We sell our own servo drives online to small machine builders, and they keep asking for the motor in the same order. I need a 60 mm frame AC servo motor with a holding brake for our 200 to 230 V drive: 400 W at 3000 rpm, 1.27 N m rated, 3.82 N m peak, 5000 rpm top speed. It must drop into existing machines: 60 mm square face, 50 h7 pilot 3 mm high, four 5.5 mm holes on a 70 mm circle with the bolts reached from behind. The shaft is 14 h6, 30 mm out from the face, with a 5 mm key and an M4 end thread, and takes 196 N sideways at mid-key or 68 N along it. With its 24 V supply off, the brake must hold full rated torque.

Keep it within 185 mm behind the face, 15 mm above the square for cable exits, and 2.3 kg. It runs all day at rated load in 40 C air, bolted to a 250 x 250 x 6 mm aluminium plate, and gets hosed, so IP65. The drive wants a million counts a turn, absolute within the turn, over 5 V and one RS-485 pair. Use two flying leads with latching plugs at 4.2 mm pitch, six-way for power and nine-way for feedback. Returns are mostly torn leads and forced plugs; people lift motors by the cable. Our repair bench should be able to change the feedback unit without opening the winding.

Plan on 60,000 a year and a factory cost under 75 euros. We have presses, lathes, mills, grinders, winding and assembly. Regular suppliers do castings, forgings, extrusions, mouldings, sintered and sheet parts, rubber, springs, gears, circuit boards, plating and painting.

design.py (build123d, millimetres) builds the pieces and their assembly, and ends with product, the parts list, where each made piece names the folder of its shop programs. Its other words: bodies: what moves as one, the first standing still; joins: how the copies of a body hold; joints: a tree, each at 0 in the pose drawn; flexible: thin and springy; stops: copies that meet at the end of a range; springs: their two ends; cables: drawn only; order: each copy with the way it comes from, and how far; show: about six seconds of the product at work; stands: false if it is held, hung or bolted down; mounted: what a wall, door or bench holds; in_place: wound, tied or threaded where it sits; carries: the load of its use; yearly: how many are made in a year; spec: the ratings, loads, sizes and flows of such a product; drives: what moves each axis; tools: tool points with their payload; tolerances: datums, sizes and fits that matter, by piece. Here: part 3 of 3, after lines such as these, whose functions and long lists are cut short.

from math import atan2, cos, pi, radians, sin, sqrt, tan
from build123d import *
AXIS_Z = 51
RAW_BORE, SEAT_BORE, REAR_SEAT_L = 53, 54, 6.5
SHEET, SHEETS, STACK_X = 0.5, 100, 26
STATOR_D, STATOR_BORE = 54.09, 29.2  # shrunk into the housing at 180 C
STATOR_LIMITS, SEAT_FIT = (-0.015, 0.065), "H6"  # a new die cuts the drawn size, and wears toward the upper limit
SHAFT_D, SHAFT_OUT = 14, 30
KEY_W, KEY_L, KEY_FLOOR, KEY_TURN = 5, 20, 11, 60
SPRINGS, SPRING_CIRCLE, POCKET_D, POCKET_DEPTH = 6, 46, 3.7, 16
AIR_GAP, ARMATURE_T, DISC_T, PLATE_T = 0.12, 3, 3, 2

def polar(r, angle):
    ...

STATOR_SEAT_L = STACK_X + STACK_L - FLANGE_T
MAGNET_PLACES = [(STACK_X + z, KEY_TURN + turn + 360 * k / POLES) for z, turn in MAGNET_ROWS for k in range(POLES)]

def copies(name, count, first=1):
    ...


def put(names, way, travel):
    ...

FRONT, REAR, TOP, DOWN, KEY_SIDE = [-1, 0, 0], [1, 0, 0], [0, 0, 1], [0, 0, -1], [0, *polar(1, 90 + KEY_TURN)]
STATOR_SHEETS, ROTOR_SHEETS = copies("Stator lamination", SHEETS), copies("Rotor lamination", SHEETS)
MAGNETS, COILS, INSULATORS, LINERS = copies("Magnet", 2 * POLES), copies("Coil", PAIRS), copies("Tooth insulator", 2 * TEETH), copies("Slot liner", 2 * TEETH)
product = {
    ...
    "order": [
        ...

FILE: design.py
        {"group": "brake", "steps": [
            {"put": ["Brake body-1"]}, put("@brake coil", FRONT, 20), put("Brake header-1", TOP, 10), put(copies("Brake spring", SPRINGS), FRONT, 20), put(copies("Brake spacer", 3), FRONT, 10),
            put("Armature-1", FRONT, 10), put("Friction disc-1", FRONT, 10), put("Brake plate-1", FRONT, 10), put(copies("Plate screw", 3), FRONT, 20)]},
        {"group": "rear end", "steps": [{"put": ["Rear shield-1"]}, put("O-ring-2", FRONT, 15), put("Wave washer-1", FRONT, 15)]},
        {"group": "core", "steps": [{"put": ROTOR_SHEETS[:1]}, *[put(sheet, REAR, 5) for sheet in ROTOR_SHEETS[1:]]]},
        {"group": "drive end", "steps": [
            {"put": ["Flange-1"]}, put(["Front bearing outer-1", "Front bearing inner-1"], REAR, 20), put("Bore circlip-1", REAR, 10), put("O-ring-1", REAR, 15)]},
        # The motor is built up on its shaft, which the nest holds
        {"put": ["Shaft-1"]}, put("Balance ring-1", REAR, 130), put("@core", REAR, 130), put("Balance ring-2", REAR, 80),
        *[put(magnet, [0, *polar(1, turn)], 10) for magnet, (_, turn) in zip(MAGNETS, MAGNET_PLACES)],
        {"put": ["Magnet wrap-1"], "in_place": "wound"}, put("Hub key-1", KEY_SIDE, 10), put("Brake hub-1", REAR, 65),
        # The brake is meshed in the open and without force; it is freed by 24 V on its pins until the shield has centred it
        put("@brake", REAR, 65), put(["Rear bearing outer-1", "Rear bearing inner-1"], REAR, 30), put("@rear end", REAR, 30), put(copies("Brake screw", 3), REAR, 25),
        # The shaft now stands with its stub on the anvil of the press, and the housing comes down over it on guides
        put("@wound housing", FRONT, 170), put(copies("Shield screw", 4), REAR, 15),
        # The ram bears on the inner ring, through the seat of the seal, so no force passes through a bearing or the brake
        put("@drive end", FRONT, 55),
        put(copies("Flange screw", 4), FRONT, 15), put("Shaft circlip-1", FRONT, 40), put("Oil seal-1", FRONT, 35),
        {"group": "code wheel", "steps": [{"put": ["Encoder hub-1"]}, put("Code disc-1", REAR, 10)]},
        {"group": "board", "steps": [{"put": ["Encoder board-1"]}, put("Board socket-1", REAR, 10)]},
        {"group": "encoder", "steps": [
            {"put": ["Encoder base-1"]}, put(copies("Board dowel", 2), REAR, 10),
            put(["Encoder bearing outer-1", "Encoder bearing inner-1"], REAR, 20), put("Encoder spacer-1", REAR, 20), put(["Encoder bearing outer-2", "Encoder bearing inner-2"], REAR, 20),
            put("@code wheel", REAR, 20), put("@board", REAR, 10), put(copies("Encoder screw", 2, 3), REAR, 10),
            put("Encoder tether-1", FRONT, 10), put(copies("Encoder screw", 2), FRONT, 10)]},
        put("@encoder", REAR, 20),
        put("Hub screw-1", REAR, 25), put(copies("Foot screw", 2), REAR, 35),
        put("Board plug-1", TOP, 10), put("Cap gasket-1", REAR, 30), put("Rear cap-1", REAR, 35), put(copies("Cap screw", 4), REAR, 45),
        put("Clamp seal-1", TOP, 10), put("Encoder lead collar-1", TOP, 15), put("Encoder lead clamp-1", TOP, 15), put(copies("Clamp screw", 2), TOP, 20),
        put("Cover seal-1", TOP, 10), put("Power lead collar-1", TOP, 15), put("Phase plug-1", TOP, 25),
        put("Earth lug-1", TOP, 15), put("Earth washer-1", TOP, 15), put("Earth screw-1", TOP, 15),
        # The brake's two cores are now soldered to their pins, through the hole in the housing

        put("Front cable cover-1", TOP, 15), put("Rear cable cover-1", TOP, 15), put(copies("Cover screw", 4), TOP, 20),
        put("Key-1", KEY_SIDE, 10),
        # The plugs are crimped on their leads, which are laid in before the covers close
        put(["Encoder plug-1", "Power plug-1"], [0, 1, 0], 30),
    ],
    "show": [
        {"move": {"brake": AIR_GAP}, "seconds": 0.3},
        {"move": {"shaft": 90}, "seconds": 0.6}, {"move": {"shaft": 180}, "seconds": 0.6},
        {"move": {"shaft": 1260}, "seconds": 2.2, "steady": True},
        {"move": {"shaft": 720}, "seconds": 2},
        {"move": {"brake": 0}, "seconds": 0.3},
    ],
    # The shrink fit alone holds the stator, and has to stay tight when the housing is hot
    "tolerances": {
        "Stator lamination": {"features": [{"at": [STATOR_D / 2, 0, SHEET / 2], "size": list(STATOR_LIMITS)}]},
        "Housing": {"features": [{"at": [SEAT_BORE / 2, 0, STATOR_SEAT_L / 2], "size": SEAT_FIT}]},
    },
    "carries": [{"on": ["Shaft-1"], "newtons": 196}],
    "stands": False,
    "mounted": ["Flange-1"],
    "spec": {
        "grams": 2000, "volts": 220, "watts": 400, "ip": 65,
        "mates": [["Flange-1", "PCD 70"], ["Shaft-1", "M4"]],
        "loads": [{"on": "Shaft-1", "newtons": 196, "way": [0, 0, -1], "at": [KEY_L / 2 - SHAFT_OUT, 0, AXIS_Z]},
                  {"on": "Shaft-1", "newtons": 68, "way": [1, 0, 0], "at": [-SHAFT_OUT, 0, AXIS_Z]},
                  {"joint": "shaft", "newton_metres": 3.82}],
    },
}
